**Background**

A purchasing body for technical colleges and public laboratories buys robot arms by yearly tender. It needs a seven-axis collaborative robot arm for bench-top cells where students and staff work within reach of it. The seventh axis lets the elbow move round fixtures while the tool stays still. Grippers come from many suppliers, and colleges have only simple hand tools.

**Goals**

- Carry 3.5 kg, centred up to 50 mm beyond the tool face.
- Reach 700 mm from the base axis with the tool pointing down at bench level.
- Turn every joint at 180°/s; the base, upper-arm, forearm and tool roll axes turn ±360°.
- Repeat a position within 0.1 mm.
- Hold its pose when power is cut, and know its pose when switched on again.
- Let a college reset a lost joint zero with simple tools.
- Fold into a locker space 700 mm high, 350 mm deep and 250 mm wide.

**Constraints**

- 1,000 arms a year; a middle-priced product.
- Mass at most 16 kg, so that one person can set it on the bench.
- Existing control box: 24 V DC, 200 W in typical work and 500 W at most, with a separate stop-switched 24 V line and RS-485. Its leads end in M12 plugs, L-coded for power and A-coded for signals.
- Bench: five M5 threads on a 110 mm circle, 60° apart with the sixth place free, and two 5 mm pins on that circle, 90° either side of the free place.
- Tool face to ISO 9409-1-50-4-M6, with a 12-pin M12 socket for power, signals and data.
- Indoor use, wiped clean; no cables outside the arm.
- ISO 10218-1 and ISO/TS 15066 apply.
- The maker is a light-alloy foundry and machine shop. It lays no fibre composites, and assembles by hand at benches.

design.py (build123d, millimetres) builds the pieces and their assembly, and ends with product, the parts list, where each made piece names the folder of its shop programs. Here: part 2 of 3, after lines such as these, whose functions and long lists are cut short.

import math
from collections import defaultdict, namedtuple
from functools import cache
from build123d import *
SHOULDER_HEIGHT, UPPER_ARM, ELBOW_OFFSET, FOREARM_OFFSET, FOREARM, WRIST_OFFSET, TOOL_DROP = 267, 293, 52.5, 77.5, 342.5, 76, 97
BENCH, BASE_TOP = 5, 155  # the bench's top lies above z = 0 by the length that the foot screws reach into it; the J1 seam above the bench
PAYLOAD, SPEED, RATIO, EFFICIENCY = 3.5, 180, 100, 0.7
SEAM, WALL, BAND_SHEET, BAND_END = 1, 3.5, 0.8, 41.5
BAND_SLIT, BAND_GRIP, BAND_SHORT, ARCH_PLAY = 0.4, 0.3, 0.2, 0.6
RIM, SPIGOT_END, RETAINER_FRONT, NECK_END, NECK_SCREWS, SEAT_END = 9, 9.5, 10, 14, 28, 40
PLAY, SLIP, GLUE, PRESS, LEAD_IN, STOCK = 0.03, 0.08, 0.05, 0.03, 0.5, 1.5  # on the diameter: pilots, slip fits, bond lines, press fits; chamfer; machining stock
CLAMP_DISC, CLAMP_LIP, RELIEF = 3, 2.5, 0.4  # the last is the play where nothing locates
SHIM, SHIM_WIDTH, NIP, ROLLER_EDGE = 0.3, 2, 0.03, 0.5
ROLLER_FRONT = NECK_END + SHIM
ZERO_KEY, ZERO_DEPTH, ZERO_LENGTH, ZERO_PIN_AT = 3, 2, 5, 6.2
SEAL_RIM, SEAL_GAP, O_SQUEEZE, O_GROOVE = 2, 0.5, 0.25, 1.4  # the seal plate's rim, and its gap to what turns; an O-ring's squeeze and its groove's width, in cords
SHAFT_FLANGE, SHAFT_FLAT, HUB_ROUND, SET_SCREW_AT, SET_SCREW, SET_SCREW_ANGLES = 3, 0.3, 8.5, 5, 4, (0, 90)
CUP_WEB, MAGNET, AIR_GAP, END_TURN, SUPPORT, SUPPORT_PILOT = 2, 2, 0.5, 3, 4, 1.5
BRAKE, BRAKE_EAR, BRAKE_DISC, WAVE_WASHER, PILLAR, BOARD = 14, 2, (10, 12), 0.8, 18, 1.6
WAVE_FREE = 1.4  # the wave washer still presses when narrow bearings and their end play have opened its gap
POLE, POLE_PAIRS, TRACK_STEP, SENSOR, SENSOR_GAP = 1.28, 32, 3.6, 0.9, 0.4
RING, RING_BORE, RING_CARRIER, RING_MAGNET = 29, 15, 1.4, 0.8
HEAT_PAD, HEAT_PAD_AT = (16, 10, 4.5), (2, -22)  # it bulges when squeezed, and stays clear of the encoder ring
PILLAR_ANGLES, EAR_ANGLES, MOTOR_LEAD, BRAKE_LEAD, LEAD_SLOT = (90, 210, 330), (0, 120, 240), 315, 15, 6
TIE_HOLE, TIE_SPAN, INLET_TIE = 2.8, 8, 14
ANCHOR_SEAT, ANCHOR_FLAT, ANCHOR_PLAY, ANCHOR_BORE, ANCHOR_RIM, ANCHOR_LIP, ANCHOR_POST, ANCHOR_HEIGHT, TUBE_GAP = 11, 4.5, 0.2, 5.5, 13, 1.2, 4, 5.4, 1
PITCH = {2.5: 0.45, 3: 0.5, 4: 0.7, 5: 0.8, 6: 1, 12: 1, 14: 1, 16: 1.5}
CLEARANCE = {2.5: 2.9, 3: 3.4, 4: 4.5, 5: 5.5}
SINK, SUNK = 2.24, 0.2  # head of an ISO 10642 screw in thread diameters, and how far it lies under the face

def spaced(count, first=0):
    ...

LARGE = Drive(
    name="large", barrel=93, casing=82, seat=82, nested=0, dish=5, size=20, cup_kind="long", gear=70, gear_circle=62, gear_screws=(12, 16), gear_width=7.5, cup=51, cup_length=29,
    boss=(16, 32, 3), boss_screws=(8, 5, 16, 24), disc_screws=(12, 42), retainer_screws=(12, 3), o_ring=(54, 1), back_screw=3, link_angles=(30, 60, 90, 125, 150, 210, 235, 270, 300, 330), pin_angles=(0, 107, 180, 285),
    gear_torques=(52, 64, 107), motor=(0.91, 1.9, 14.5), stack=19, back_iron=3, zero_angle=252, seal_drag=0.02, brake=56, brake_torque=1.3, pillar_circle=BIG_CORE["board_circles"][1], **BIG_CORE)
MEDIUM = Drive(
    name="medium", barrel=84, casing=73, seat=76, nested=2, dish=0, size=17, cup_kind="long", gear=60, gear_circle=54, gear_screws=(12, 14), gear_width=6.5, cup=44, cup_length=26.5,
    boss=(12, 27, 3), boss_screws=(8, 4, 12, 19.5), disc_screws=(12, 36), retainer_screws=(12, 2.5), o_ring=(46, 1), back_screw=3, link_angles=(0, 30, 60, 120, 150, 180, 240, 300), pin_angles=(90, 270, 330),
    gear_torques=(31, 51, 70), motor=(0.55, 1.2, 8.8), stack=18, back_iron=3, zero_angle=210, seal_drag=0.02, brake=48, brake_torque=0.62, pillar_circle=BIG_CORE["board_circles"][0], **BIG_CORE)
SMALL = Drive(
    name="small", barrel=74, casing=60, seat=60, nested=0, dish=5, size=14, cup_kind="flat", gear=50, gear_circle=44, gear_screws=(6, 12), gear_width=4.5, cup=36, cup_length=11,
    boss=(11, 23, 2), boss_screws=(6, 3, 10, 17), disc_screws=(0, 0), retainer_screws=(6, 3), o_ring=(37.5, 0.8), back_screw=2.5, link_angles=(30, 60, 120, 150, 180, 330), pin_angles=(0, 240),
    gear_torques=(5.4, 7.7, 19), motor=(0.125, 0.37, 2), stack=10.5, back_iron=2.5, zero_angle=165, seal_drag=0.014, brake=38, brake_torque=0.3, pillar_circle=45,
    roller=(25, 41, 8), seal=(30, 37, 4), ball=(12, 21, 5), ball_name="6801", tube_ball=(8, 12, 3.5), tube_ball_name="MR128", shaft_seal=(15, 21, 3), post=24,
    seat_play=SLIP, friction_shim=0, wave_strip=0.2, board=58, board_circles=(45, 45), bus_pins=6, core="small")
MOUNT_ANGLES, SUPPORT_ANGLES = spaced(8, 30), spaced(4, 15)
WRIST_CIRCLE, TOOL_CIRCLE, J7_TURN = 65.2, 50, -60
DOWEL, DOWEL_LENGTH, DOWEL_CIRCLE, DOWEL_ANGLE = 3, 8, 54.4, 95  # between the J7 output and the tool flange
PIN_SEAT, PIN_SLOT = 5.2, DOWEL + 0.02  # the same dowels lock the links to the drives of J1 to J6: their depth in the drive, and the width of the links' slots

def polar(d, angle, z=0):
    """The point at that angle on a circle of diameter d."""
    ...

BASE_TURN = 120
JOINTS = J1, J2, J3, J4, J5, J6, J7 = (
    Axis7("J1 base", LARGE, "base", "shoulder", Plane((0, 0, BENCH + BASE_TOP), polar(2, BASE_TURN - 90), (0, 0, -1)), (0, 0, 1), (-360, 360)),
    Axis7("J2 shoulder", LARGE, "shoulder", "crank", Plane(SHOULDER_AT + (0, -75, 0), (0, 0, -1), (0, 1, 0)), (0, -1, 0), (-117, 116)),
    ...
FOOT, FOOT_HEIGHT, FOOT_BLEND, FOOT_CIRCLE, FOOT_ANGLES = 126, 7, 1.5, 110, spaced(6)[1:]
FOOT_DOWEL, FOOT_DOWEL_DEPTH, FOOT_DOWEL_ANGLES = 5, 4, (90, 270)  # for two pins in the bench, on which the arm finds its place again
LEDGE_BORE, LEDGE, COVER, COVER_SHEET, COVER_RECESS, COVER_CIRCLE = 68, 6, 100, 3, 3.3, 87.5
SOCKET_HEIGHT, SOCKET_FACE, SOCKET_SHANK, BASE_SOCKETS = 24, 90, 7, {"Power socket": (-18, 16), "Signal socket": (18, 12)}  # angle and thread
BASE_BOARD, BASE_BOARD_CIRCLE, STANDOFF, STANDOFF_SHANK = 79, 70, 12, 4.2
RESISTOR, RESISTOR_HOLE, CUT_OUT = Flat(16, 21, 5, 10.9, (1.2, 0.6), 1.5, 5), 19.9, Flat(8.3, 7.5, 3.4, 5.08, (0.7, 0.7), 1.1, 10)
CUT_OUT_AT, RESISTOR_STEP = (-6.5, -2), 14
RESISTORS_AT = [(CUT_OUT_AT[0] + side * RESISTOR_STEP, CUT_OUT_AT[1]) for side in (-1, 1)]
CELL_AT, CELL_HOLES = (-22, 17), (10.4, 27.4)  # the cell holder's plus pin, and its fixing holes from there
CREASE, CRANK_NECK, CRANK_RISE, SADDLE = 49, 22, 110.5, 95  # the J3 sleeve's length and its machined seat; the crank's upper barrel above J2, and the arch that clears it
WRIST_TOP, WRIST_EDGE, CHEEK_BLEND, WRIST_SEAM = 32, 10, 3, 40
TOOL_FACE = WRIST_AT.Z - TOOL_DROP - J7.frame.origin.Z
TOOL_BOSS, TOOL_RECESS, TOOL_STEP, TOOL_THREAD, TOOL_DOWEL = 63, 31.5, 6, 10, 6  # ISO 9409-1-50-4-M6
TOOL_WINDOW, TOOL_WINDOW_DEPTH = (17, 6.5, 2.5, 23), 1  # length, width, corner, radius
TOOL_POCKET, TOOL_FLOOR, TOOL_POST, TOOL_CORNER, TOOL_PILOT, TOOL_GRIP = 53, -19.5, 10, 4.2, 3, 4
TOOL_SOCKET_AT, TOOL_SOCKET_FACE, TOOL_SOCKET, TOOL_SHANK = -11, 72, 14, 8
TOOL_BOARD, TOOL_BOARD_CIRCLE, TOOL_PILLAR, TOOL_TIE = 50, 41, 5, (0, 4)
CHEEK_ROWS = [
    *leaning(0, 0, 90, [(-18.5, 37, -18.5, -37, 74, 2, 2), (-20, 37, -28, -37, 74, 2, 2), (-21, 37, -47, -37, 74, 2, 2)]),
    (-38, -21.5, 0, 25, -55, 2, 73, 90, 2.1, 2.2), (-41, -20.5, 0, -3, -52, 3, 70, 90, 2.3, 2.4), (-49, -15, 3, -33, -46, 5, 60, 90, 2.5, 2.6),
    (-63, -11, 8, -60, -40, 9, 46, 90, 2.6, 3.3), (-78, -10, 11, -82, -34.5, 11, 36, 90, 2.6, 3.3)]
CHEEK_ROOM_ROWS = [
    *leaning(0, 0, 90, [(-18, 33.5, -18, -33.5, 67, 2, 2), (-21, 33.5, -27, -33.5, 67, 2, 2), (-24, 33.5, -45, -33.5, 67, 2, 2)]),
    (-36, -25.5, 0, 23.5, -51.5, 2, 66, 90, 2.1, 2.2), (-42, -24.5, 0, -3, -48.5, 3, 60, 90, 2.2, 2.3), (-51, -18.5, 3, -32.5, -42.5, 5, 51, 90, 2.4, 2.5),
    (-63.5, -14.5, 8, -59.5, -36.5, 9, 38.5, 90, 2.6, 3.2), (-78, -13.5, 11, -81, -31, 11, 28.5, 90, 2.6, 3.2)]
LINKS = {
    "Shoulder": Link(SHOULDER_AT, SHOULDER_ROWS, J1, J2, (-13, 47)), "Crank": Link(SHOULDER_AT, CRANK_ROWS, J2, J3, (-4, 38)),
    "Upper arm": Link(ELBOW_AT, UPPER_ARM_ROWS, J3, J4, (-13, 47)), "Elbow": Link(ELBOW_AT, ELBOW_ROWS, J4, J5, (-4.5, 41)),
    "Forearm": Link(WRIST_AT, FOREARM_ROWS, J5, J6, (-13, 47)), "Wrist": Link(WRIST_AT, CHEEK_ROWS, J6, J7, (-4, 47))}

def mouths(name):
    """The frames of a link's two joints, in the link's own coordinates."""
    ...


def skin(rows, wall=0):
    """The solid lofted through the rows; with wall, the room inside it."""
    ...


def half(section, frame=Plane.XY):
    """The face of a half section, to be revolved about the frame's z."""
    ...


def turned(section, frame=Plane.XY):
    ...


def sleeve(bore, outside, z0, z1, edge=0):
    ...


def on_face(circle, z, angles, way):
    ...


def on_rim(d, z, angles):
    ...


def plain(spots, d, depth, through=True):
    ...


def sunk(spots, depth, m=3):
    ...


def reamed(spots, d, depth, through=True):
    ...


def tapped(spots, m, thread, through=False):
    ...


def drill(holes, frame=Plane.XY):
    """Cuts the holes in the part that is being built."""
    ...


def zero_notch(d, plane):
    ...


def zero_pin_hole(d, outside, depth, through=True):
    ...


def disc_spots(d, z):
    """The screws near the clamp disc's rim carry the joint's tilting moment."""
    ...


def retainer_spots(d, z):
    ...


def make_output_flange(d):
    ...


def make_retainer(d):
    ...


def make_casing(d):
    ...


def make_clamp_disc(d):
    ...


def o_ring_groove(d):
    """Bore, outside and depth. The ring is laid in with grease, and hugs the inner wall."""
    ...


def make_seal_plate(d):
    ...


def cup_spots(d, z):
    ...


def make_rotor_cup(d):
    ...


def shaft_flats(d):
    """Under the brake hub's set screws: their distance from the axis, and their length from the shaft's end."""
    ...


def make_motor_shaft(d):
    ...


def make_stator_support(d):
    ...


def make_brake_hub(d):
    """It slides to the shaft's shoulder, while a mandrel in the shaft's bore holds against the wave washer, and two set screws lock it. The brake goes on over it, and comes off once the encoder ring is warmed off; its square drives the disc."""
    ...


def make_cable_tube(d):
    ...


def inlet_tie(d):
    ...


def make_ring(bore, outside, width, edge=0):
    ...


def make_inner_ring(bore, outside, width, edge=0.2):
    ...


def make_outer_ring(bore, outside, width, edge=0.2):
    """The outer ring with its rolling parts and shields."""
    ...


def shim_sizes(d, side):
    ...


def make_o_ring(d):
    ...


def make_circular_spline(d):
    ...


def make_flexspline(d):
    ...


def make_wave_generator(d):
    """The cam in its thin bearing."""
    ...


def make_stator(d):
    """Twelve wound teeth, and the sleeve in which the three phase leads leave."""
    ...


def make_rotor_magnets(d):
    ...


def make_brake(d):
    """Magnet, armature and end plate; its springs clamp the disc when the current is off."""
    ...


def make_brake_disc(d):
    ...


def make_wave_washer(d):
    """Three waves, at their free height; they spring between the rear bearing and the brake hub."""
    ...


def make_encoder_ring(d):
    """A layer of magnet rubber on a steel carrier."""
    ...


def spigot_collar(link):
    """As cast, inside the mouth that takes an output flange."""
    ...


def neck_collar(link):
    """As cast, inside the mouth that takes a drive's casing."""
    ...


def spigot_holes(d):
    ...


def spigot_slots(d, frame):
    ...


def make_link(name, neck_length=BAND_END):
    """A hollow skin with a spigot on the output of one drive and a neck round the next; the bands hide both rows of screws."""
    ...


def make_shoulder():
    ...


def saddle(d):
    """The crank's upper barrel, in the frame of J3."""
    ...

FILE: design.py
def sleeve_recess():
    """The cast step in which the J3 sleeve lies."""
    return turned(sleeve(MEDIUM.neck, MEDIUM.barrel + 6, 0, CREASE)).cut(saddle(SADDLE)).moved(mouths("Crank")[1].location)


def sleeve_backing():
    """Behind that step the wall moves inward"""
    d = MEDIUM
    raw, clear = d.seat - 2.4, d.seat + RELIEF
    ring = turned([(raw, NECK_SCREWS), (d.barrel + 6, NECK_SCREWS), (d.barrel + 6, CREASE + 2 * WALL), (d.barrel - WALL, CREASE + 2 * WALL),
                   (clear, CREASE + 2), (clear, SEAT_END + 2), (raw, SEAT_END)])
    return ring.cut(saddle(SADDLE - 2 * WALL)).moved(mouths("Crank")[1].location)


def make_crank():
    with BuildPart() as crank:
        add(make_link("Crank", CRANK_NECK))
        add(sleeve_recess(), mode=Mode.SUBTRACT)
    return crank.part


def make_upper_arm():
    return make_link("Upper arm")


def make_elbow():
    return make_link("Elbow")


def make_forearm():
    return make_link("Forearm")


def wrist_barrel(wall):
    neck = mouths("Wrist")[1]
    with BuildPart() as barrel:
        with BuildSketch(neck.offset(SEAM / 2 - STOCK).rotated((0, 0, 180))):
            Circle(SMALL.barrel / 2 - wall)
        extrude(amount=WRIST_TOP - wall - neck.origin.Z - SEAM / 2 + STOCK)
        fillet(barrel.edges().sort_by(Axis.Z)[-1], WRIST_EDGE - wall)
    return barrel.part


@cache
def wrist_outside():
    """The J7 barrel, and the cheek that blends into it from the J6 hub."""
    with BuildPart() as wrist:
        add(wrist_barrel(0))
        add(skin(CHEEK_ROWS))
        fillet([e for e in wrist.edges().filter_by(GeomType.BSPLINE) if e.bounding_box().max.X < -SMALL.barrel / 2], CHEEK_BLEND)
        add(turned(sleeve(0, SMALL.spigot, -1, SPIGOT_END + STOCK), mouths("Wrist")[0]))
    return wrist.part


@cache
def wrist_room():
    spigot, neck = mouths("Wrist")
    with BuildPart() as room:
        add(skin(CHEEK_ROOM_ROWS))
        add(turned(spigot_collar(LINKS["Wrist"]), spigot), mode=Mode.SUBTRACT)
        add(turned(sleeve(0, SMALL.casing - 5, -2, SPIGOT_END + STOCK), spigot))
        add(wrist_barrel(WALL).cut(turned(neck_collar(LINKS["Wrist"]), neck)))
    return room.part


def skirt_hole(d):
    """For the zero pin, where a joint has a skirt in place of a band"""
    return zero_pin_hole(d, d.barrel, (d.barrel - d.spigot) / 2)


def wrist_holes():
    return tapped(on_face(WRIST_CIRCLE, NECK_END, spaced(6, 15), 1), 2.5, 7)


def make_wrist():
    """The J7 drive is screwed in by its retainer, from below: this barrel has no band."""
    (spigot, neck), d = mouths("Wrist"), SMALL
    with BuildPart() as wrist:
        add(wrist_outside())
        add(wrist_room(), mode=Mode.SUBTRACT)
        add(turned([(0, 0), (d.casing, 0), (d.casing, SPIGOT_END, LEAD_IN), (d.barrel, SPIGOT_END), (d.barrel, 13), (0, 13)], spigot), mode=Mode.SUBTRACT)
        add(turned([(0, SEAT_END + 3), (d.casing, SEAT_END + 3), (d.casing, NECK_END, LEAD_IN), (d.spigot + 1, NECK_END), (d.spigot + 1, SEAM / 2), (d.barrel + 2, SEAM / 2), (d.barrel + 2, -3), (0, -3)], neck), mode=Mode.SUBTRACT)
        extrude(zero_notch(d, spigot.offset(SPIGOT_END)), -ZERO_LENGTH, mode=Mode.SUBTRACT)
        with BuildSketch(Plane((-WRIST_OFFSET, 0, WRIST_TOP))):  # the ring seam on the barrel's top
            Circle((WRIST_SEAM + SEAM) / 2)
            Circle((WRIST_SEAM - SEAM) / 2, mode=Mode.SUBTRACT)
        extrude(amount=-SEAM / 2, mode=Mode.SUBTRACT)
        drill(spigot_holes(d), spigot)
        add(spigot_slots(d, spigot), mode=Mode.SUBTRACT)
        drill(wrist_holes() + skirt_hole(d), neck)
    return wrist.part


def make_band(d, length=BAND_END, arch=False):
    """A rolled strip that is sprung over a neck and grips it; its slit lies toward -x"""
    with BuildPart() as band:
        revolve(half(sleeve(d.neck - BAND_GRIP, d.barrel - BAND_GRIP, SEAM / 2, length - BAND_SHORT)))
        Box(d.barrel, BAND_SLIT, 2 * length, align=(Align.MAX, Align.CENTER, Align.CENTER), mode=Mode.SUBTRACT)
        if arch:
            add(saddle(SADDLE + ARCH_PLAY), mode=Mode.SUBTRACT)
    return band.part


# ---------------------------------------------------------------- base; its sockets look along its own x
LEDGE_TOP, BASE_MOUTH = BASE_TOP - LARGE.back, Plane((0, 0, BASE_TOP), (0, -1, 0), (0, 0, -1))


def base_section():
    d = LARGE
    return [(COVER + 0.4, 0), (FOOT, 0, LEAD_IN), (FOOT, FOOT_HEIGHT, LEAD_IN), (d.barrel, FOOT_HEIGHT), (d.barrel, BASE_TOP - SEAM / 2), (d.spigot + 1, BASE_TOP - SEAM / 2, 0.3), (d.spigot + 1, BASE_TOP - NECK_END - 0.5),
            (d.casing, BASE_TOP - NECK_END - 0.5, LEAD_IN), (d.casing, LEDGE_TOP), (LEDGE_BORE, LEDGE_TOP, LEAD_IN), (LEDGE_BORE, LEDGE_TOP - LEDGE), (d.casing, LEDGE_TOP - LEDGE), (d.casing, COVER_RECESS), (COVER + 0.4, COVER_RECESS)]


def base_holes():
    d, mirrored = LARGE, lambda angles: [-90 - a for a in angles]
    holes = plain(on_face(FOOT_CIRCLE, 0, FOOT_ANGLES, 1), CLEARANCE[5], FOOT_HEIGHT) + tapped(on_face(COVER_CIRCLE, COVER_RECESS, spaced(4, 45), 1), 3, 6)
    holes += plain(on_face(d.back_circle, LEDGE_TOP - LEDGE, mirrored(MOUNT_ANGLES), 1), CLEARANCE[3], LEDGE)
    holes += plain(on_face(d.back_circle, LEDGE_TOP - LEDGE, mirrored(SUPPORT_ANGLES), 1), 5.8, LEDGE)  # the heads of the support's screws clock the drive
    holes += reamed(on_face(FOOT_CIRCLE, 0, FOOT_DOWEL_ANGLES, 1), FOOT_DOWEL, FOOT_DOWEL_DEPTH, through=False)
    for angle, m in BASE_SOCKETS.values():
        holes += plain(on_rim(d.barrel, SOCKET_HEIGHT, [angle]), m + 5, (d.barrel - SOCKET_FACE) / 2, through=False) + tapped(on_rim(SOCKET_FACE, SOCKET_HEIGHT, [angle]), m, 6, through=True)
    return holes


def make_base():
    with BuildPart() as base:
        revolve(half(base_section()))
        fillet([e for e in base.edges().filter_by(GeomType.CIRCLE) if abs(e.arc_center.Z - FOOT_HEIGHT) < 0.01 and e.radius < FOOT_CIRCLE / 2], FOOT_BLEND)
        drill(base_holes())
        drill(skirt_hole(LARGE), BASE_MOUTH)
    return base.part


def resistor_spots(z, way):
    return [(Vector(x, y - RESISTOR_HOLE, z), Vector(0, 0, way)) for x, y in RESISTORS_AT]


def base_cover_holes():
    holes = sunk(on_face(COVER_CIRCLE, 0, spaced(4, 45), 1), COVER_SHEET) + reamed(on_face(BASE_BOARD_CIRCLE, 0, spaced(3, 60), 1), STANDOFF_SHANK, COVER_SHEET)
    return holes + tapped(resistor_spots(0, 1), 3, COVER_SHEET, through=True)


def make_base_cover():
    with BuildPart() as cover:
        with BuildSketch():
            Circle(COVER / 2)
        extrude(amount=COVER_SHEET)
        drill(base_cover_holes())
    return cover.part


def base_board_outline():
    with BuildSketch() as outline:
        Circle(BASE_BOARD / 2)
        with PolarLocations(BASE_BOARD_CIRCLE / 2, 3, 60):
            Circle(3.2 / 2, mode=Mode.SUBTRACT)
    return outline.sketch


def make_base_board():
    with BuildPart() as board:
        extrude(base_board_outline(), BOARD)
        with Locations(CELL_AT), Locations([(x, 0) for x in CELL_HOLES]):
            Hole(3.2 / 2)
        for places, sizes in ((RESISTORS_AT, RESISTOR), ([CUT_OUT_AT], CUT_OUT)):
            with Locations(places), GridLocations(sizes.pitch, 0, 2, 1):
                Hole(sizes.leg_hole / 2)
    return board.part


def make_flat_part(sizes, hole=0):
    """It lies on z = 0, and its two legs stand up on the x axis."""
    (wide, thick), middle = sizes.leg, sizes.thick / 2
    with BuildPart() as part:
        with Locations((0, -sizes.reach)):
            Box(*sizes[:3], align=(Align.CENTER, Align.MAX, Align.MIN))
        with Locations((0, 0, middle - thick / 2)), GridLocations(sizes.pitch, 0, 2, 1):
            Box(wide, sizes.reach, thick, align=(Align.CENTER, Align.MAX, Align.MIN))
            Box(wide, thick, STANDOFF - middle, align=(Align.CENTER, Align.CENTER, Align.MIN))
        if hole:
            with Locations((0, -hole)):
                Hole(3.6 / 2)
    return part.part


def make_base_socket(m):
    """An M12 panel connector (IEC 61076-2) that screws in with the thread m."""
    with BuildPart() as socket:
        with BuildSketch():
            RegularPolygon(m / 2 + 1, 6, major_radius=False)
        extrude(amount=4)
        revolve(half([(0, -SOCKET_SHANK), (m, -SOCKET_SHANK, LEAD_IN), (m, 0), (12, 0), (12, 16, LEAD_IN), (10, 16), (10, 6), (0, 6)]))
        with BuildSketch(Plane.XY.offset(6)):
            with PolarLocations(2.5, 4, 45):
                Circle(m / 20)
        extrude(amount=7)
    return socket.part


# ---------------------------------------------------------------- tool flange; z = 0 is the J7 seam
TOOL_RING = TOOL_FACE + TOOL_STEP


def tool_flange_section():
    d, pilot = SMALL, SMALL.casing - SLIP + PLAY
    return [(0, TOOL_RING), (TOOL_RECESS, TOOL_RING), (TOOL_RECESS, TOOL_FACE, 1), (TOOL_BOSS, TOOL_FACE, 1), (TOOL_BOSS, TOOL_RING), (d.barrel, TOOL_RING, LEAD_IN), (d.barrel, -SEAM / 2, 0.3),
            (d.spigot, -SEAM / 2), (d.spigot, TOOL_PILOT, LEAD_IN), (pilot, TOOL_PILOT, LEAD_IN), (pilot, 0), (0, 0)]


def tool_flange_holes():
    """The screws that hold the flange lie at the bottom of the four M6 holes."""
    face = on_face(TOOL_CIRCLE, TOOL_FACE, spaced(4, 45), 1)
    holes = tapped(face, 6, TOOL_THREAD) + plain(face, 5, -TOOL_GRIP - TOOL_FACE, through=False) + plain(on_face(TOOL_CIRCLE, 0, spaced(4, 45), -1), 2.7, TOOL_GRIP)
    holes += tapped(on_face(TOOL_BOSS, TOOL_RING, (0, 180), 1), 6, TOOL_THREAD) + reamed(on_face(TOOL_CIRCLE, TOOL_FACE, [270], 1), TOOL_DOWEL, TOOL_DOWEL, through=False)
    holes += tapped(on_face(TOOL_BOARD_CIRCLE, TOOL_FLOOR, (0, 180), -1), 2.5, 4.8) + reamed(on_face(DOWEL_CIRCLE, 0, [DOWEL_ANGLE + J7_TURN], -1), DOWEL, DOWEL_LENGTH / 2, through=False)
    holes += plain(on_rim(SMALL.barrel, TOOL_SOCKET_AT, [270]), TOOL_SOCKET + 2.5, (SMALL.barrel - TOOL_SOCKET_FACE) / 2, through=False)
    return holes + tapped(on_rim(TOOL_SOCKET_FACE, TOOL_SOCKET_AT, [270]), TOOL_SOCKET, 11, through=True)


def tool_pocket():
    with BuildSketch() as pocket:
        Circle(TOOL_POCKET / 2)
        with PolarLocations(TOOL_CIRCLE / 2, 4, 45):
            Circle(TOOL_POST / 2, mode=Mode.SUBTRACT)
        fillet([v for v in pocket.vertices() if abs(v.Y) > 1], TOOL_CORNER)
    return pocket.sketch


def tool_window():
    length, width, corner, radius = TOOL_WINDOW
    with BuildSketch(Plane.XY.offset(TOOL_FACE)) as window:
        with Locations((0, radius)):
            RectangleRounded(length, width, corner)
    return window.sketch


def make_tool_flange():
    with BuildPart() as flange:
        revolve(half(tool_flange_section()))
        extrude(tool_pocket(), TOOL_FLOOR, mode=Mode.SUBTRACT)
        with BuildSketch(Plane.XY.offset(TOOL_FACE)):
            with PolarLocations(TOOL_BOSS / 2, 2):
                Circle(TOOL_POST / 2)
        extrude(amount=TOOL_STEP, mode=Mode.SUBTRACT)
        extrude(tool_window(), TOOL_WINDOW_DEPTH, mode=Mode.SUBTRACT)
        drill(tool_flange_holes())
    return flange.part


def tool_board_outline():
    with BuildSketch() as outline:
        Circle(TOOL_BOARD / 2)
        with PolarLocations(TOOL_CIRCLE / 2, 4, 45):
            Circle(TOOL_POST / 2 + 1.5, mode=Mode.SUBTRACT)
        with PolarLocations(TOOL_BOARD_CIRCLE / 2, 2):
            Circle(2.7 / 2, mode=Mode.SUBTRACT)
        with Locations(TOOL_TIE), GridLocations(TIE_SPAN, 0, 2, 1):
            Circle(TIE_HOLE / 2, mode=Mode.SUBTRACT)
    return outline.sketch


def make_tool_board():
    with BuildPart() as board:
        extrude(tool_board_outline(), BOARD)
    return board.part


def make_tool_socket():
    """M12, 12 pins (IEC 61076-2-101)."""
    with BuildPart() as socket:
        revolve(half([(0, -TOOL_SHANK), (TOOL_SOCKET, -TOOL_SHANK, LEAD_IN), (TOOL_SOCKET, 0), (16, 0), (16, 4, LEAD_IN), (12, 4), (12, -3), (8.2, -3), (8.2, 3.5), (0, 3.5)]))
    return socket.part


def make_socket_cap():
    with BuildPart() as cap:
        revolve(half([(9, 0), (12, 0, 0.3), (12, 4), (14, 4), (14, 10.5), (0, 10.5), (0, 5), (9, 5)]))
        fillet(cap.edges().filter_by(GeomType.CIRCLE).sort_by(Axis.Z)[-1], 2.5)
    return cap.part


# ---------------------------------------------------------------- copies, bodies, joins and the order of assembly
PLACES, BODIES, JOINS = defaultdict(list), defaultdict(list, base=[]), []


def put(piece, place, body):
    """Sets a copy of the piece on a body, and gives its name."""
    PLACES[piece].append(place)
    BODIES[body].append(f"{piece}-{len(PLACES[piece])}")
    return BODIES[body][-1]


def screws(piece, spots, frame, body, under=0):
    return [put(piece, frame.location * Plane(at + way * under, z_dir=-way).location, body) for at, way in spots]


def step(copies, way, travel):
    return {"put": [copies] if isinstance(copies, str) else copies, "from": list(way), "travel": travel}


def radial_screws(piece, spots, frame, body, under=0):
    """Each goes in at a step of its own."""
    return [step(name, frame.origin - frame.from_local_coords(way), 14) for name, (_, way) in zip(screws(piece, spots, frame, body, under), spots)]

def fit_drive(j):
    """Places the parts of one drive; gives their names, and the steps in which it is built on the bench."""
    d, frame, fixed, out, rotor = j.drive, j.frame, j.on, j.moves, f"{j.name} rotor"
    front, rear, n = -frame.z_dir, frame.z_dir, {}
    for key, piece, z, body in (
            ("casing", f"Casing {d.name}", 0, fixed), ("retainer", f"Retainer {d.name}", 0, fixed), ("flange", f"Output flange {d.name}", 0, out),
            ("roller outer", f"Cross roller outer {d.core}", ROLLER_FRONT, fixed), ("roller inner", f"Cross roller inner {d.core}", ROLLER_FRONT, out),
            ("outer shim", f"Shim outer {d.core}", NECK_END, fixed), ("inner shim", f"Shim inner {d.core}", NECK_END if d.nested else d.roller_back, out),
            ("seal", "Lip seal {}x{}".format(*d.seal), RETAINER_FRONT, fixed), ("disc", f"Clamp disc {d.name}", 0, out),
            ("flexspline", f"Flexspline {d.name}", 0, out), ("spline", f"Circular spline {d.name}", 0, fixed), ("cam", f"Wave generator {d.name}", 0, rotor),
            ("o-ring", f"O-ring {d.name}", d.gear_back + o_ring_groove(d)[2] / 2, fixed), ("plate", f"Seal plate {d.name}", 0, fixed),
            ("cup", f"Rotor cup {d.name}", 0, rotor), ("magnets", f"Rotor magnets {d.name}", 0, rotor), ("shaft", f"Motor shaft {d.name}", 0, rotor),
            ("stator", f"Stator {d.name}", 0, fixed), ("support", f"Stator support {d.name}", 0, fixed),
            ("front outer", f"Bearing {d.ball_name} outer", d.post_front, fixed), ("front inner", f"Bearing {d.ball_name} inner", d.post_front, rotor),
            ("rear outer", f"Bearing {d.ball_name} outer", d.back - d.ball[2], fixed), ("rear inner", f"Bearing {d.ball_name} inner", d.back - d.ball[2], rotor),
            ("washer", f"Wave washer {d.core}", d.back - (WAVE_FREE - WAVE_WASHER) / 2, rotor), ("brake", f"Brake {d.name}", d.back, fixed), ("brake disc", f"Brake disc {d.name}", d.back, rotor),
            ("hub", f"Brake hub {d.core}", d.back - (SMALL if d is SMALL else LARGE).back, rotor), ("tube", f"Cable tube {d.name}", 0, out),
            ("tube outer", f"Bearing {d.tube_ball_name} outer", d.tube_seat, rotor), ("tube inner", f"Bearing {d.tube_ball_name} inner", d.tube_seat, out),
            ("ring", f"Motor encoder ring {d.core}", d.ring_at, rotor), ("board", f"Servo board {d.core}", d.board_at, fixed)):
        n[key] = put(piece, frame.location * Pos(0, 0, z), body)
    n["shaft seal"] = put("Lip seal {}x{}".format(*d.shaft_seal), frame.location * Pos(0, 0, d.plate_back) * Rot(180, 0, 0), fixed)
    n["anchor"] = put("Lead anchor", frame.location * Pos(0, 0, d.board_at + BOARD), fixed)
    pillars = [put("Pillar long", frame.location * Pos(polar(d.pillar_circle, a, d.back)), fixed) for a in PILLAR_ANGLES]
    pads = [] if d is SMALL else [put("Heat pad", frame.location * Pos(*HEAT_PAD_AT, d.back + BRAKE), fixed)]
    JOINS.extend([pad, n["brake"], "glue"] for pad in pads)
    JOINS.extend([n[a], n[b], how] for a, b, how in (
        ("seal", "retainer", "press"), ("shaft seal", "plate", "press"), ("shaft", "cam", "press"), ("magnets", "cup", "glue"), ("stator", "support", "glue"),
        ("front inner", "shaft", "press"), ("rear inner", "shaft", "glue"), ("tube", "flange", "press"), ("tube outer", "hub", "press"), ("ring", "hub", "glue"), ("anchor", "board", "glue")))
    count, m, length, circle = d.boss_screws
    tag, roller = j.name[:2], step([n["roller outer"], n["roller inner"]], front, 20)
    bearing = [{"group": f"{tag} bearing", "steps": [{"put": [n["disc"]]}, roller, step(n["inner shim"], front, 20)]}, step(f"@{tag} bearing", front, 20)] if d.nested else [roller]
    disc = [] if d.nested else [step(n["inner shim"], rear, 75), step(n["disc"], rear, 75)]
    if d.disc_screws[0]:
        disc.append(step(screws("Countersunk screw M3x8", disc_spots(d, d.disc_back), frame, out, SUNK), rear, 85))
    if d.friction_shim:
        disc.append(step(put(f"Friction shim {d.name}", frame.location, out), rear, 75))
    set_screws = on_rim(2 * (shaft_flats(d)[0] + SET_SCREW), d.back + SET_SCREW_AT, SET_SCREW_ANGLES)
    pins, seats = [], [("flange", d.casing, RIM / 2, out), ("casing", d.seat, NECK_SCREWS, fixed)]
    for key, seat, z, body in seats[:0 if j is J7 else 1 if j is J1 else 2]:  # axial screws hold the J1 drive in the base, and J7 at both ends
        fitted = radial_screws("Dowel", on_rim(seat, z, d.pin_angles), frame, body, PIN_SEAT)
        JOINS.extend([pin["put"][0], n[key], "press"] for pin in fitted)
        pins += fitted
    n["steps"] = [
        {"put": [n["casing"]]}, *bearing, step(n["outer shim"], front, 20), step(n["retainer"], front, 15),
        step(screws(f"Countersunk screw M{d.retainer_screws[1]}x10", retainer_spots(d, RETAINER_FRONT), frame, fixed, SUNK), front, 20),
        step(n["seal"], front, 15), step(n["flange"], front, 35), *pins, *disc, step(n["flexspline"], rear, 75),
        step(screws(f"Cap screw M{m}x{length}", on_face(circle, d.boss_front + d.boss[2], spaced(count), -1), frame, out), rear, 85),
        step(n["spline"], rear, 55),
        # The cam is pressed on the shaft aside, with the sealed plate between them, and is led into the gear by the shaft.
        {"group": f"{tag} input", "steps": [
            {"put": [n["shaft"]]}, {"group": f"{tag} seals", "steps": [{"put": [n["plate"]]}, step(n["shaft seal"], rear, 10), step(n["o-ring"], front, 10)]},
            step(f"@{tag} seals", front, 20), step(n["cam"], front, 20)]}, step(f"@{tag} input", rear, 55),
        step(screws(f"Cap screw M3x{d.gear_screws[1]}", on_face(d.gear_circle, d.gear_back + SEAL_RIM, spaced(d.gear_screws[0], 15), -1), frame, fixed), rear, 60),
        {"group": f"{tag} rotor", "steps": [{"put": [n["cup"]]}, step(n["magnets"], rear, 50)]}, step(f"@{tag} rotor", rear, 55),
        step(screws("Cap screw M2.5x5", cup_spots(d, d.cup_seat + CUP_WEB), frame, rotor), rear, 55),
        step([n["front outer"], n["front inner"]], rear, 50),
        {"group": f"{tag} stator", "steps": [{"put": [n["support"]]}, step(n["stator"], front, 35)]}, step(f"@{tag} stator", rear, 50),
        step(screws(f"Cap screw M{d.back_screw}x10", on_face(d.back_circle, d.back, SUPPORT_ANGLES, -1), frame, fixed), rear, 30),
        step([n["rear outer"], n["rear inner"]], rear, 30), step(n["washer"], rear, 25),
        # The tube's bearing is pressed into the hub aside, so that the force passes no other bearing's balls.
        {"group": f"{tag} hub", "steps": [{"put": [n["hub"]]}, step([n["tube outer"], n["tube inner"]], rear, 15)]},
        step(f"@{tag} hub", rear, 25), *radial_screws(f"Set screw M3x{SET_SCREW}", set_screws, frame, rotor),
        step(pillars, rear, 30), step([n["brake"], n["brake disc"]], rear, 25),
        step(screws("Cap screw M2.5x6", on_face(d.pillar_circle, d.back + BRAKE_EAR, EAR_ANGLES, -1), frame, fixed), rear, 30),
        step(n["tube"], rear, 115), step(n["ring"], rear, 10), *(step(pad, rear, 10) for pad in pads), step(n["board"], rear, 20), step(n["anchor"], rear, 15),
        step(screws("Button screw M2.5x5", on_face(d.pillar_circle, d.board_at + BOARD, PILLAR_ANGLES, -1), frame, fixed), rear, 20)]
    return n


def link_screws(j, d, z, body):
    """The screws of a spigot or a neck."""
    return radial_screws("Countersunk screw M3x10", on_rim(d, z, j.drive.link_angles), j.frame, body, SUNK)


UP, DOWN = (0, 0, 1), (0, 0, -1)
BASE_FRAME, TOOL_FRAME = Plane((0, 0, BENCH), polar(2, BASE_TURN), UP), Plane(J7.frame.origin, (1, 0, 0), UP)
BASE_BOARD_AT, TOOL_BOARD_AT = COVER_RECESS - COVER_SHEET + STANDOFF, TOOL_FLOOR + TOOL_PILLAR
BANDS = {J2.name: ("Shoulder band", -60), J3.name: ("Arm sleeve", 0), J4.name: ("Elbow band", 90), J5.name: ("Elbow band", 225), J6.name: ("Wrist sleeve", 90)}  # and how far each is turned
DRIVES = {j.name: fit_drive(j) for j in JOINTS}
put("Base", BASE_FRAME.location, "base")
for link_name, link_data in LINKS.items():
    put(link_name, Pos(link_data.origin), link_data.holds.on)


def fit_tool():
    socket_at = TOOL_FRAME.location * Plane(polar(TOOL_SOCKET_FACE, 270, TOOL_SOCKET_AT), z_dir=(0, -1, 0)).location
    dowel = put("Dowel", J7.frame.location * Pos(polar(DOWEL_CIRCLE, DOWEL_ANGLE, -DOWEL_LENGTH / 2)), "tool")
    JOINS.append([dowel, "Tool flange-1", "press"])
    flange = [
        {"put": [put("Tool flange", TOOL_FRAME.location, "tool")]}, step(dowel, UP, 15),
        step(put("Tool socket", socket_at, "tool"), (0, -1, 0), 15), step(put("Socket cap", socket_at, "tool"), (0, -1, 0), 15),
        step([put("Pillar short", TOOL_FRAME.location * Pos(polar(TOOL_BOARD_CIRCLE, a, TOOL_FLOOR)), "tool") for a in (0, 180)], UP, 35),
        step(put("Tool board", TOOL_FRAME.location * Pos(0, 0, TOOL_BOARD_AT), "tool"), UP, 30),
        step(screws("Button screw M2.5x5", on_face(TOOL_BOARD_CIRCLE, TOOL_BOARD_AT + BOARD, (0, 180), -1), TOOL_FRAME, "tool"), UP, 30)]
    return [{"group": "tool flange", "steps": flange}, step("@tool flange", DOWN, 20), step(screws("Cap screw M2.5x10", on_face(TOOL_CIRCLE, -TOOL_GRIP, spaced(4, 45), 1), TOOL_FRAME, "tool"), DOWN, 40)]


def fit_arm():
    """From the wrist toward the base, so that each board is plugged while it is still in the open."""
    steps = [{"put": ["Wrist-1"]}, {"group": "J7 drive", "steps": DRIVES[J7.name]["steps"]}, step("@J7 drive", DOWN, 100),
             step(screws("Cap screw M2.5x10", on_face(WRIST_CIRCLE, RETAINER_FRONT, spaced(6, 15), 1), J7.frame, "wrist"), DOWN, 30)]
    for j, link in zip(JOINTS[5::-1], [*list(LINKS)[4::-1], None]):
        d, tag = j.drive, j.name[:2]
        steps += [{"group": f"{tag} drive", "steps": DRIVES[j.name]["steps"]}, step(f"@{tag} drive", j.frame.z_dir, 130), *link_screws(j, d.spigot, RIM / 2, j.moves)]
        if link:
            piece, turn = BANDS[j.name]
            band = put(piece, j.frame.location * Rot(0, 0, turn), j.on)
            JOINS.append([band, f"{link}-1", "clamp"])
            steps += [step(f"{link}-1", j.frame.z_dir, 200), *link_screws(j, d.neck, NECK_SCREWS, j.on), {"put": [band], "in_place": "opened"}]
    return steps + fit_tool()


def fit_base():
    cover_at = BASE_FRAME.location * Pos(0, 0, COVER_RECESS - COVER_SHEET)
    cover = put("Base cover", cover_at, "base")
    standoffs = [put("Standoff", cover_at * Pos(polar(BASE_BOARD_CIRCLE, a)), "base") for a in spaced(3, 60)]
    resistors = [put("Braking resistor", cover_at * Pos(*at, COVER_SHEET), "base") for at in RESISTORS_AT]
    cut_out = put("Thermal fuse", cover_at * Pos(*CUT_OUT_AT, COVER_SHEET), "base")
    JOINS.extend([name, cover, "press"] for name in standoffs)
    JOINS.extend([[cut_out, cover, "glue"], *([name, "Base board-1", "solder"] for name in (*resistors, cut_out))])
    feet = on_face(FOOT_CIRCLE, FOOT_HEIGHT, FOOT_ANGLES, -1)
    return [
        step(screws("Cap screw M3x16", on_face(LARGE.back_circle, LARGE.back + LEDGE, MOUNT_ANGLES, -1), J1.frame, "base"), DOWN, 85),
        *[step(screws(piece, on_rim(SOCKET_FACE, SOCKET_HEIGHT, [angle]), BASE_FRAME, "base"), polar(2, BASE_TURN + angle), 20) for piece, (angle, _) in BASE_SOCKETS.items()],
        {"group": "base cover", "steps": [
            {"put": [cover]}, step(standoffs, DOWN, 15), step([*resistors, cut_out], UP, 20), step(screws("Button screw M3x8", resistor_spots(COVER_RECESS + RESISTOR.thick, -1), BASE_FRAME, "base"), UP, 20),
            step(put("Base board", BASE_FRAME.location * Pos(0, 0, BASE_BOARD_AT), "base"), UP, 20),
            step(screws("Button screw M3x6", on_face(BASE_BOARD_CIRCLE, BASE_BOARD_AT + BOARD, spaced(3, 60), -1), BASE_FRAME, "base"), UP, 25)]},
        step("@base cover", DOWN, 40), step(screws("Countersunk screw M3x8", on_face(COVER_CIRCLE, COVER_RECESS - COVER_SHEET, spaced(4, 45), 1), BASE_FRAME, "base", SUNK), DOWN, 15),
        *[step(name, UP, 25) for name in screws("Foot screw", feet, BASE_FRAME, "base")]]


ORDER = [{"put": ["Base-1"]}, {"group": "arm", "steps": fit_arm()}, step("@arm", UP, 130), *fit_base()]
FOOT_SCREWS = [f"Foot screw-{k + 1}" for k in range(len(FOOT_ANGLES))]

# ---------------------------------------------------------------- wiring
MOTOR_RAIL = 16.2  # amps without end; 19 for the second that a fast lift takes
TIE_SHIFT, TIE_HEIGHT, INLET_TAIL, ANCHOR_TIE = 0.6, 3.5, 11.6, (0, 0.5, ANCHOR_HEIGHT / 2)
# From the outlet's plug a lead lies at rest in a service loop, and comes down the axis to the anchor: its length, and its way over the board.
SERVICE_LOOPS = {"large": (46, [(-5, -9, 4), (3, -10.5, 6), (7.5, -6, 9), (3.5, -1, 10)]), "small": (40, [(-4, -7, 3.5), (3, -8.5, 5), (6, -4.5, 7.5), (3, -0.5, 8)])}
# It runs on through the hollow shaft and the link to the next board: pairs of the motor rail, their size and amps, free length, how far it follows the axis beyond the seam, and its way in the next joint's frame.
# It is long enough for the next drive to be drawn out of its link and unplugged. Its wires are fine-stranded in PTFE and lie loose, only A and B twisted together: they slide on each other and in the tube, and twist alike both ways.
BUS = (
    (3, 20, MOTOR_RAIL, 430, 15, [(48, 8, 110), (34, 17, 114)]),
    (2, 20, 10.5, 360, 10, [(100, 0, 160), (98, 0, 125), (80, 2, 103), (45, 14, 99)]),
    (2, 20, 9, 470, 15, [(50, -2, 94), (40, 8, 101), (30, 16, 102)]),
    (2, 20, 6.5, 350, 10, [(90, -56, 145), (90, -39, 127), (89, -22, 108), (75, -5, 97), (45, 13, 98)]),
    (1, 22, 4, 450, 12, [(116, 0, 64), (100, -8, 78), (80, -8, 85), (58, 4, 88), (40, 15, 89)]),
    (1, 24, 2.6, 270, 5, [(58, 28, 72), (44, 15, 78), (31, 13, 87)]))
# Beyond a joint that goes right round, the lead lies in a loose coil about the axis, which opens and closes: its diameter, first and last angle, and first and last height over the seam.
COILS = {J1.name: (58, -460, -100, 26, 52), J3.name: (54, 510, 30, 20, 48), J5.name: (52, -390, -30, 20, 44), J7.name: (34, 480, 30, 0, 4)}
# The last lead's coil also lets the tool flange stand off while it is plugged and tied.
TOOL_LEAD, TOOL_LEAD_WAY = 250, (4, -10, -5)
BUS_PINS = {10: ["GND", "GND", "GND", "CELL", "SAFE24V", "+24V", "+24V", "+24V", "A", "B"], 6: ["GND", "CELL", "SAFE24V", "+24V", "A", "B"], 4: ["GND", "B", "+24V", "A"]}
BUS_COLOURS, BRAKE_AMPS = {"GND": "black", "+24V": "red", "A": "yellow", "B": "green", "SAFE24V": "orange", "CELL": "violet"}, 0.25
TOOL_PINS = ["TOOL24V1", "TOOL24V2", "GND", "GND", "TOOL_A", "TOOL_B", "TO0", "TO1", "TI0", "TI1", "AI0", "AI1"]
TOOL_COLOURS = ["brown", "blue", "white", "green", "pink", "yellow", "black", "grey", "red", "violet", "grey-pink", "red-blue"]


def in_frame(frame, *points):
    return [list(frame.from_local_coords(p)) for p in points]


def header(j, ref, **more):
    return {"board": DRIVES[j.name]["board"], "ref": ref, **more}


def over_board(j, *points):
    return in_frame(j.frame.offset(j.drive.board_at + BOARD), *points)


def inlet_hold(j):
    x, y = inlet_tie(j.drive)
    return {"tie": DRIVES[j.name]["board"], "at": over_board(j, (x + TIE_SHIFT, y, TIE_HEIGHT))[0], "along": list(j.frame.x_dir), "after": on_bench(j)}


def anchor_hold(j):
    return {"tie": DRIVES[j.name]["anchor"], "at": over_board(j, ANCHOR_TIE)[0], "along": list(j.frame.z_dir)}


def on_bench(j):
    """The last step of a drive, before it goes into the arm."""
    return DRIVES[j.name]["steps"][-1]["put"][-1]


def bus_wires(pairs, size, amps, brakes, pins_out, pins_in):
    """Net for net, with so many brakes further on. Each wire of the motor rail leaves by a fuse of its own."""
    held = brakes * BRAKE_AMPS
    kinds, wires = {"GND": (size, (amps + held) / pairs), "+24V": (size, amps / pairs), "SAFE24V": (24, held), "CELL": (26, 0.001), "A": (26, 0.06), "B": (26, 0.06)}, []
    for net, (gauge, load) in kinds.items():
        ends = list(zip(*([k for k, name in enumerate(BUS_PINS[pins], 1) if name == net] for pins in (pins_out, pins_in))))[:pairs]
        wires += [[f"FUSED{a}>+24V" if net == "+24V" else net, f"out.{a}", f"in.{b}", f"AWG{gauge} {BUS_COLOURS[net]} PTFE flex", load] for a, b in ends]
    return wires


def through_shaft(j, length, beyond):
    """From a board's outlet round the service loop to the anchor, and along the axis."""
    loop, way = SERVICE_LOOPS[j.drive.core]
    return ["out", loop, *over_board(j, *way), "first", length, *in_frame(j.frame, *((0, 0, z) for z in sorted({j.drive.tube_end - 3, j.drive.tube_end / 2, 5, -beyond}, reverse=True)))]


def coil(j):
    if j.name not in COILS:
        return []
    d, first, last, low, high = COILS[j.name]
    return in_frame(j.frame, *(polar(d if k else d / 2, first + (last - first) * k / 8, -low - (high - low) * k / 8) for k in range(9)))


def bus_lead(j, onward, pairs, size, amps, length, beyond, way):
    return {"name": f"Bus {j.name[:2]} to {onward.name[:2]}", "after": f"@{j.name[:2]} drive",
            "ends": {"out": header(j, "J2", fitted_in_place=True), "in": header(onward, "J1", after=on_bench(onward), keyed="the other lead is too short to reach it")},
            "holds": {"first": anchor_hold(j), "last": inlet_hold(onward)},
            "runs": [[*through_shaft(j, length, beyond), *coil(j), *in_frame(onward.frame, *way), "last", INLET_TAIL, "in"]],
            "wires": bus_wires(pairs, size, amps, len(JOINTS) - JOINTS.index(onward), j.drive.bus_pins, onward.drive.bus_pins)}


def unit_leads(name, after, unit, frame, point, row, plug, run, wires, pins=None, insulation="silicone"):
    """The wires that a motor, brake or socket comes with; they leave it along the frame's z."""
    return {"name": name, "after": after, "ends": {"unit": {"on": unit, "by": "lead", "at": in_frame(frame, point)[0], "out": list(frame.z_dir), "row": list(row), "pitch": 4 / len(wires)}, "plug": plug},
            "runs": [["unit", *run, "plug"]], "wires": [[net, f"unit.{pins[k - 1] if pins else k}", f"plug.{k}", f"{kind} {insulation}", amps] for k, (net, kind, amps) in enumerate(wires, 1)]}


def drive_leads(j):
    d, n, tag = j.drive, DRIVES[j.name], j.name[:2]
    size, phases, lengths = {LARGE: (16, "UVW", (39, 26)), MEDIUM: (18, "UVW", (37, 23)), SMALL: (22, "WVU", (39, 22))}[d]
    colours = {"U": "yellow", "V": "green", "W": "blue"}
    return [
        unit_leads(f"{tag} motor", n["stator"], n["stator"], j.frame, polar(d.pillar_circle, MOTOR_LEAD, d.back - 0.5), j.frame.y_dir, header(j, "J3", after=on_bench(j)),
                   [lengths[0], *in_frame(j.frame, polar(d.pillar_circle + 2, MOTOR_LEAD, d.board_at))], [(phase, f"AWG{size} {colours[phase]}", d.motor[2]) for phase in phases]),
        unit_leads(f"{tag} brake", on_bench(j), n["brake"], j.frame, polar(d.pillar_circle, BRAKE_LEAD, d.back + 6), j.frame.y_dir, header(j, "J4"),
                   [lengths[1], *in_frame(j.frame, polar(d.pillar_circle + 1, BRAKE_LEAD, d.board_at))], [("BRAKE24V", "AWG26 red", BRAKE_AMPS), ("BRAKE", "AWG26 black", BRAKE_AMPS)])]


def end_leads():
    """From the base's sockets to J1, and from J7 to the tool's socket."""
    power, signal = (Plane(polar(SOCKET_FACE, BASE_TURN + angle, BENCH + SOCKET_HEIGHT), UP, -polar(2, BASE_TURN + angle)) for angle, _ in BASE_SOCKETS.values())
    tool = Plane(TOOL_FRAME.from_local_coords(polar(TOOL_SOCKET_FACE, 270, TOOL_SOCKET_AT)), (1, 0, 0), (0, 1, 0))
    return [
        unit_leads("Power inlet", "Power socket-1", "Power socket-1", power, (0, 0, SOCKET_SHANK), power.y_dir, {"board": "Base board-1", "ref": "J1"},
                   [85, *in_frame(BASE_FRAME, (24, -9, 26), (15, -4, 23), (18, 3, 20), (28, 1, 19), (31, -10, 18), (27, -22, 19))],
                   2 * [("GND", "AWG16 black", MOTOR_RAIL / 2)] + 2 * [("VIN", "AWG16 red", MOTOR_RAIL / 2)], (3, 2, 1, 4), "PTFE"),
        unit_leads("Signal inlet", "Signal socket-1", "Signal socket-1", signal, (0, 0, SOCKET_SHANK), signal.y_dir, {"board": "Base board-1", "ref": "J2"},
                   [80, *in_frame(BASE_FRAME, (29, 15, 25), (24, 27, 28), (10, 34, 32), (0, 33, 32))], [("A", "AWG24 yellow", 0.06), ("B", "AWG24 green", 0.06), ("GND", "AWG24 black", 0.06), ("SAFE_IN", "AWG24 orange", len(JOINTS) * BRAKE_AMPS)]),
        {"name": "Bus base to J1", "after": "Signal socket-1", "ends": {"out": {"board": "Base board-1", "ref": "J3"}, "in": header(J1, "J1", after=on_bench(J1), keyed="the other lead is too short to reach it")},
         "holds": {"last": inlet_hold(J1)}, "runs": [["out", 75, *in_frame(BASE_FRAME, (-30, -12, 38), (-28, -23, 38), (-19, -27, 39)), "last", INLET_TAIL, "in"]],
         "wires": bus_wires(3, 20, MOTOR_RAIL, len(JOINTS), LARGE.bus_pins, LARGE.bus_pins)},
        {"name": "Bus J7 to tool", "after": on_bench(J7), "ends": {"out": header(J7, "J2", fitted_in_place=True), "in": {"board": "Tool board-1", "ref": "J1"}},
         "holds": {"first": anchor_hold(J7), "last": {"tie": "Tool board-1", "at": in_frame(TOOL_FRAME, (*TOOL_TIE, TOOL_BOARD_AT + BOARD + TIE_HEIGHT))[0], "along": list(TOOL_FRAME.y_dir)}},
         "runs": [[*through_shaft(J7, TOOL_LEAD, -5), *coil(J7), *in_frame(TOOL_FRAME, TOOL_LEAD_WAY), "last", 4.5, "in"]],
         "wires": bus_wires(1, 26, 1.8, 0, SMALL.bus_pins, 4)},
        unit_leads("Tool port", "Tool board-1", "Tool socket-1", tool, (0, 0, TOOL_SHANK), tool.x_dir, {"board": "Tool board-1", "ref": "J2", "fitted_in_place": True},
                   [16], [(net, f"AWG26 {colour}", 0.9 if k < 4 else 0.1) for k, (net, colour) in enumerate(zip(TOOL_PINS, TOOL_COLOURS))])]


HARNESSES = [*(bus_lead(j, onward, *lead) for j, onward, lead in zip(JOINTS, JOINTS[1:], BUS)), *(lead for j in JOINTS for lead in drive_leads(j)), *end_leads()]


# ---------------------------------------------------------------- pieces
def made(name, material, finish, **more):
    return {name: {"folder": name.lower().replace(" ", "_"), "material": material, "finish": finish, **more}}


def bought(name, what, material, finish, grams=0, **more):
    return {name: {"bought": what, "material": material, "finish": finish, **more} | ({"grams": grams} if grams else {})}


def thread(male, m, start, end):
    return {"male": male, "d": m, "pitch": PITCH[m], "from": list(start), "to": list(end)}


WHITE, GREY = "#e9e9e9 paint", "#85868a paint"
# The castings are solution treated and aged to T6 before they are machined; the material's name has no temper
PIECES = made("Base", "aluminium A356", WHITE)
for link_name in LINKS:
    PIECES |= made(link_name, "aluminium A356", WHITE)
for band_name, colour in (("Shoulder band", GREY), ("Elbow band", GREY), ("Arm sleeve", WHITE), ("Wrist sleeve", WHITE)):
    PIECES |= made(band_name, "aluminium 7075-T6", colour, flexible=True)
PIECES |= made("Tool flange", "aluminium 6061-T6", "#939598 anodised aluminium") | made("Base cover", "aluminium 5052-H32", "aluminium")
PIECES |= made("Base board", "FR4", "green") | made("Tool board", "FR4", "green") | made("Lead anchor", "PC", "black plastic")
# grams: circular spline, flexspline, wave generator, brake, stator, magnets
for size, grams in ((LARGE, (98, 36, 95, 170, 277, 51)), (MEDIUM, (60, 26, 58, 125, 176, 40)), (SMALL, (30, 12, 24, 75, 73, 19))):
    for piece_name, metal in (("Casing", "aluminium 6061-T6"), ("Retainer", "aluminium 6061-T6"), ("Seal plate", "aluminium 6061-T6"), ("Stator support", "aluminium 6061-T6"),
                              ("Output flange", "aluminium 7075-T6"), ("Clamp disc", "steel C45"), ("Motor shaft", "steel C45"), ("Rotor cup", "free-cutting steel 11SMnPb30")):
        PIECES |= made(f"{piece_name} {size.name}", metal, "aluminium" if "aluminium" in metal else "blackened steel")
    PIECES |= made(f"Cable tube {size.name}", "acetal (POM)", "white plastic")
    gear = f"strain wave reducer set size {size.size}, {RATIO}:1, {size.cup_kind} cup, " + "{} N m at 2000 rpm, {} N m permissible average, {} N m peak".format(*size.gear_torques)
    brake = f"spring-applied holding brake 24 V 6 W, {size.brake_torque} N m, {size.brake} x {BRAKE}"
    motor = "frameless outer-rotor servo motor 24 V, {} N m rated, {} N m peak, {} A".format(*size.motor)
    PIECES |= bought(f"Circular spline {size.name}", gear, "steel", "steel", grams[0]) | bought(f"Flexspline {size.name}", gear, "steel", "steel", grams[1])
    PIECES |= bought(f"Wave generator {size.name}", gear, "steel", "steel", grams[2])
    PIECES |= bought(f"Brake {size.name}", brake, "steel", "zinc steel", grams[3]) | bought(f"Brake disc {size.name}", brake, "phenolic laminate", "#5a4632 plastic")
    PIECES |= bought(f"Stator {size.name}", motor, "steel", "copper", grams[4]) | bought(f"Rotor magnets {size.name}", motor, "steel", "nickel", grams[5])
    PIECES |= {f"O-ring {size.name}": {"bought": "ORING {}x{}".format(*size.o_ring)}}
    if size.friction_shim:
        PIECES |= bought(f"Friction shim {size.name}", f"diamond-coated friction shim for the flexspline of a size {size.size} gear, {size.friction_shim} thick", "steel", "nickel")
    for lip in (size.seal, size.shaft_seal):
        PIECES |= bought("Lip seal {}x{}".format(*lip), "radial shaft seal {}x{}x{} NBR".format(*lip), "rubber NBR", "black rubber")
for size, grams in ((LARGE, 80), (SMALL, 48)):
    roller = "crossed roller bearing {}x{}x{}".format(*size.roller)
    thin = "sealed thin ball bearing {} {}x{}x{}".format(size.tube_ball_name, *size.tube_ball)
    PIECES |= made(f"Brake hub {size.core}", "steel C45", "blackened steel") | made(f"Servo board {size.core}", "FR4", "green")
    PIECES |= bought(f"Cross roller outer {size.core}", roller, "steel", "steel", 0.7 * grams) | bought(f"Cross roller inner {size.core}", roller, "steel", "steel", 0.3 * grams)
    PIECES |= bought(f"Wave washer {size.core}", f"wave spring washer for a {size.shaft} mm shaft, 3 waves, {size.wave_strip} thick, {WAVE_FREE} mm free", "spring steel", "steel", flexible=True)
    PIECES |= bought(f"Motor encoder ring {size.core}", f"nonius encoder magnet ring, {POLE_PAIRS}/{POLE_PAIRS - 1} pole pairs, on a steel carrier {size.ring_seat}x{RING}", "steel", "black plastic", 6)
    for side in ("outer", "inner"):
        PIECES |= {f"Bearing {size.ball_name} {side}": {"bought": f"BEARING {size.ball_name}"}} | bought(f"Bearing {size.tube_ball_name} {side}", thin, "steel", "steel")
        PIECES |= bought(f"Shim {side} {size.core}", "precision shim washer {}x{}x{}, thickness picked to suit".format(*shim_sizes(size, side)), "steel", "steel")
PIECES |= bought("Heat pad", "soft thermal gap pad, self-adhesive, 6 W/mK, {}x{}x{}".format(*HEAT_PAD), "silicone", "grey rubber", 2)
PIECES |= bought("Braking resistor", "thick film power resistor, TO-247, insulated, 3.9 ohm, 140 W on a heat sink, 25 J in 0.1 s", "PBT-GF30", "black plastic", 6)
PIECES |= bought("Thermal fuse", "thermal fuse, radial, insulated, 94 C, 15 A, 60 V DC", "PBT-GF30", "white plastic", 1)
PIECES |= bought("Dowel", f"hardened dowel pin, {DOWEL} mm m6, {DOWEL_LENGTH} long", "steel", "steel")
for piece_name, length in (("Pillar long", PILLAR), ("Pillar short", TOOL_PILLAR)):
    PIECES |= bought(piece_name, f"hexagon spacer M2.5x{length} male-female", "brass", "brass", length / 8, threads=[thread(True, 2.5, (0, 0, 0), (0, 0, -SUPPORT)), thread(False, 2.5, (0, 0, length), (0, 0, max(length - 6, 0.6)))])
PIECES |= bought("Power socket", "M12 power panel connector, L-coded, 63 V 4 x 16 A, M16x1.5, with leads", "brass", "nickel", 22, threads=[thread(True, 16, (0, 0, 0), (0, 0, -SOCKET_SHANK))])
PIECES |= bought("Signal socket", "M12 panel connector, A-coded, 4 pins, M12x1, with leads", "brass", "nickel", 14, threads=[thread(True, 12, (0, 0, 0), (0, 0, -SOCKET_SHANK))])
PIECES |= bought("Tool socket", "M12 panel socket, 12 pins, 30 V 1.5 A, M14x1, with leads", "brass", "nickel", 10, threads=[thread(True, TOOL_SOCKET, (0, 0, 0), (0, 0, -TOOL_SHANK)), thread(False, 12, (0, 0, 4), (0, 0, -3))])
PIECES |= bought("Socket cap", "M12 screw cap, metal", "brass", "nickel", 8, threads=[thread(True, 12, (0, 0, 4), (0, 0, 0))])
PIECES |= {"Standoff": {"bought": f"STANDOFF M3x{STANDOFF}"}, "Foot screw": {"bought": "ISO4762 M5x12", "finish": "stainless steel", "hosted": True}}
for piece_name in PLACES:
    kind, _, screw_size = piece_name.rpartition(" screw ")
    if kind:
        PIECES[piece_name] = {"bought": {"Cap": "ISO4762", "Button": "ISO7380", "Countersunk": "ISO10642", "Set": "ISO4026"}[kind] + " " + screw_size + (" 12.9" if kind == "Cap" else "")}


def copies(name, shape):
    return [place * shape for place in PLACES[name]]


def pose(seconds, *angles):
    return {"move": {j.name: angle for j, angle in zip(JOINTS, angles)}, "seconds": seconds}


if __name__ == "__main__":
    assembly = Compound(children=[
        *copies("Base", make_base()),  # Base
        *copies("Base cover", make_base_cover()),  # Base cover
        *copies("Base board", make_base_board()),  # Base board
        *copies("Braking resistor", make_flat_part(RESISTOR, RESISTOR_HOLE)),  # Braking resistor
        *copies("Thermal fuse", make_flat_part(CUT_OUT)),  # Thermal fuse
        *copies("Power socket", make_base_socket(BASE_SOCKETS["Power socket"][1])),  # Power socket
        *copies("Signal socket", make_base_socket(BASE_SOCKETS["Signal socket"][1])),  # Signal socket
        *copies("Shoulder", make_shoulder()),  # Shoulder
        *copies("Crank", make_crank()),  # Crank
        *copies("Upper arm", make_upper_arm()),  # Upper arm
        *copies("Elbow", make_elbow()),  # Elbow
        *copies("Forearm", make_forearm()),  # Forearm
        *copies("Wrist", make_wrist()),  # Wrist
        *copies("Shoulder band", make_band(LARGE)),  # Shoulder band
        *copies("Elbow band", make_band(MEDIUM)),  # Elbow band
        *copies("Arm sleeve", make_band(MEDIUM, CREASE, arch=True)),  # Arm sleeve
        *copies("Wrist sleeve", make_band(SMALL)),  # Wrist sleeve
        *copies("Tool flange", make_tool_flange()),  # Tool flange
        *copies("Tool board", make_tool_board()),  # Tool board
        *copies("Tool socket", make_tool_socket()),  # Tool socket
        *copies("Socket cap", make_socket_cap()),  # Socket cap
        *copies("Casing large", make_casing(LARGE)),  # Casing large
        *copies("Casing medium", make_casing(MEDIUM)),  # Casing medium
        *copies("Casing small", make_casing(SMALL)),  # Casing small
        *copies("Retainer large", make_retainer(LARGE)),  # Retainer large
        *copies("Retainer medium", make_retainer(MEDIUM)),  # Retainer medium
        *copies("Retainer small", make_retainer(SMALL)),  # Retainer small
        *copies("Output flange large", make_output_flange(LARGE)),  # Output flange large
        *copies("Output flange medium", make_output_flange(MEDIUM)),  # Output flange medium
        *copies("Output flange small", make_output_flange(SMALL)),  # Output flange small
        *copies("Clamp disc large", make_clamp_disc(LARGE)),  # Clamp disc large
        *copies("Clamp disc medium", make_clamp_disc(MEDIUM)),  # Clamp disc medium
        *copies("Clamp disc small", make_clamp_disc(SMALL)),  # Clamp disc small
        *copies("Seal plate large", make_seal_plate(LARGE)),  # Seal plate large
        *copies("Seal plate medium", make_seal_plate(MEDIUM)),  # Seal plate medium
        *copies("Seal plate small", make_seal_plate(SMALL)),  # Seal plate small
        *copies("Rotor cup large", make_rotor_cup(LARGE)),  # Rotor cup large
        *copies("Rotor cup medium", make_rotor_cup(MEDIUM)),  # Rotor cup medium
        *copies("Rotor cup small", make_rotor_cup(SMALL)),  # Rotor cup small
        *copies("Motor shaft large", make_motor_shaft(LARGE)),  # Motor shaft large
        *copies("Motor shaft medium", make_motor_shaft(MEDIUM)),  # Motor shaft medium
        *copies("Motor shaft small", make_motor_shaft(SMALL)),  # Motor shaft small
        *copies("Stator support large", make_stator_support(LARGE)),  # Stator support large
        *copies("Stator support medium", make_stator_support(MEDIUM)),  # Stator support medium
        *copies("Stator support small", make_stator_support(SMALL)),  # Stator support small
        *copies("Cable tube large", make_cable_tube(LARGE)),  # Cable tube large
        *copies("Cable tube medium", make_cable_tube(MEDIUM)),  # Cable tube medium
        *copies("Cable tube small", make_cable_tube(SMALL)),  # Cable tube small
        *copies("Circular spline large", make_circular_spline(LARGE)),  # Circular spline large
        *copies("Circular spline medium", make_circular_spline(MEDIUM)),  # Circular spline medium
        *copies("Circular spline small", make_circular_spline(SMALL)),  # Circular spline small
        *copies("Flexspline large", make_flexspline(LARGE)),  # Flexspline large
        *copies("Flexspline medium", make_flexspline(MEDIUM)),  # Flexspline medium
        *copies("Flexspline small", make_flexspline(SMALL)),  # Flexspline small

        *copies("Wave generator large", make_wave_generator(LARGE)),  # Wave generator large
        *copies("Wave generator medium", make_wave_generator(MEDIUM)),  # Wave generator medium
        *copies("Wave generator small", make_wave_generator(SMALL)),  # Wave generator small
        *copies("Stator large", make_stator(LARGE)),  # Stator large
        *copies("Stator medium", make_stator(MEDIUM)),  # Stator medium
        *copies("Stator small", make_stator(SMALL)),  # Stator small
        *copies("Rotor magnets large", make_rotor_magnets(LARGE)),  # Rotor magnets large
        *copies("Rotor magnets medium", make_rotor_magnets(MEDIUM)),  # Rotor magnets medium
        *copies("Rotor magnets small", make_rotor_magnets(SMALL)),  # Rotor magnets small
        *copies("O-ring large", make_o_ring(LARGE)),  # O-ring large
        *copies("O-ring medium", make_o_ring(MEDIUM)),  # O-ring medium
        *copies("O-ring small", make_o_ring(SMALL)),  # O-ring small
        *copies("Cross roller outer large", make_outer_ring(*LARGE.roller, ROLLER_EDGE)),  # Cross roller outer large
        *copies("Cross roller inner large", make_inner_ring(*LARGE.roller, ROLLER_EDGE)),  # Cross roller inner large
        *copies("Cross roller outer small", make_outer_ring(*SMALL.roller, ROLLER_EDGE)),  # Cross roller outer small
        *copies("Cross roller inner small", make_inner_ring(*SMALL.roller, ROLLER_EDGE)),  # Cross roller inner small
        *copies("Brake large", make_brake(LARGE)),  # Brake large
        *copies("Brake medium", make_brake(MEDIUM)),  # Brake medium
        *copies("Brake small", make_brake(SMALL)),  # Brake small
        *copies("Brake disc large", make_brake_disc(LARGE)),  # Brake disc large
        *copies("Brake disc medium", make_brake_disc(MEDIUM)),  # Brake disc medium
        *copies("Brake disc small", make_brake_disc(SMALL)),  # Brake disc small
        *copies("Brake hub large", make_brake_hub(LARGE)),  # Brake hub large
        *copies("Brake hub small", make_brake_hub(SMALL)),  # Brake hub small
        *copies("Wave washer large", make_wave_washer(LARGE)),  # Wave washer large
        *copies("Wave washer small", make_wave_washer(SMALL)),  # Wave washer small
        *copies("Motor encoder ring large", make_encoder_ring(LARGE)),  # Motor encoder ring large
        *copies("Motor encoder ring small", make_encoder_ring(SMALL)),  # Motor encoder ring small
        *copies("Shim outer large", make_ring(*shim_sizes(LARGE, "outer"))),  # Shim outer large
        *copies("Shim inner large", make_ring(*shim_sizes(LARGE, "inner"))),  # Shim inner large
        *copies("Shim outer small", make_ring(*shim_sizes(SMALL, "outer"))),  # Shim outer small
        *copies("Shim inner small", make_ring(*shim_sizes(SMALL, "inner"))),  # Shim inner small
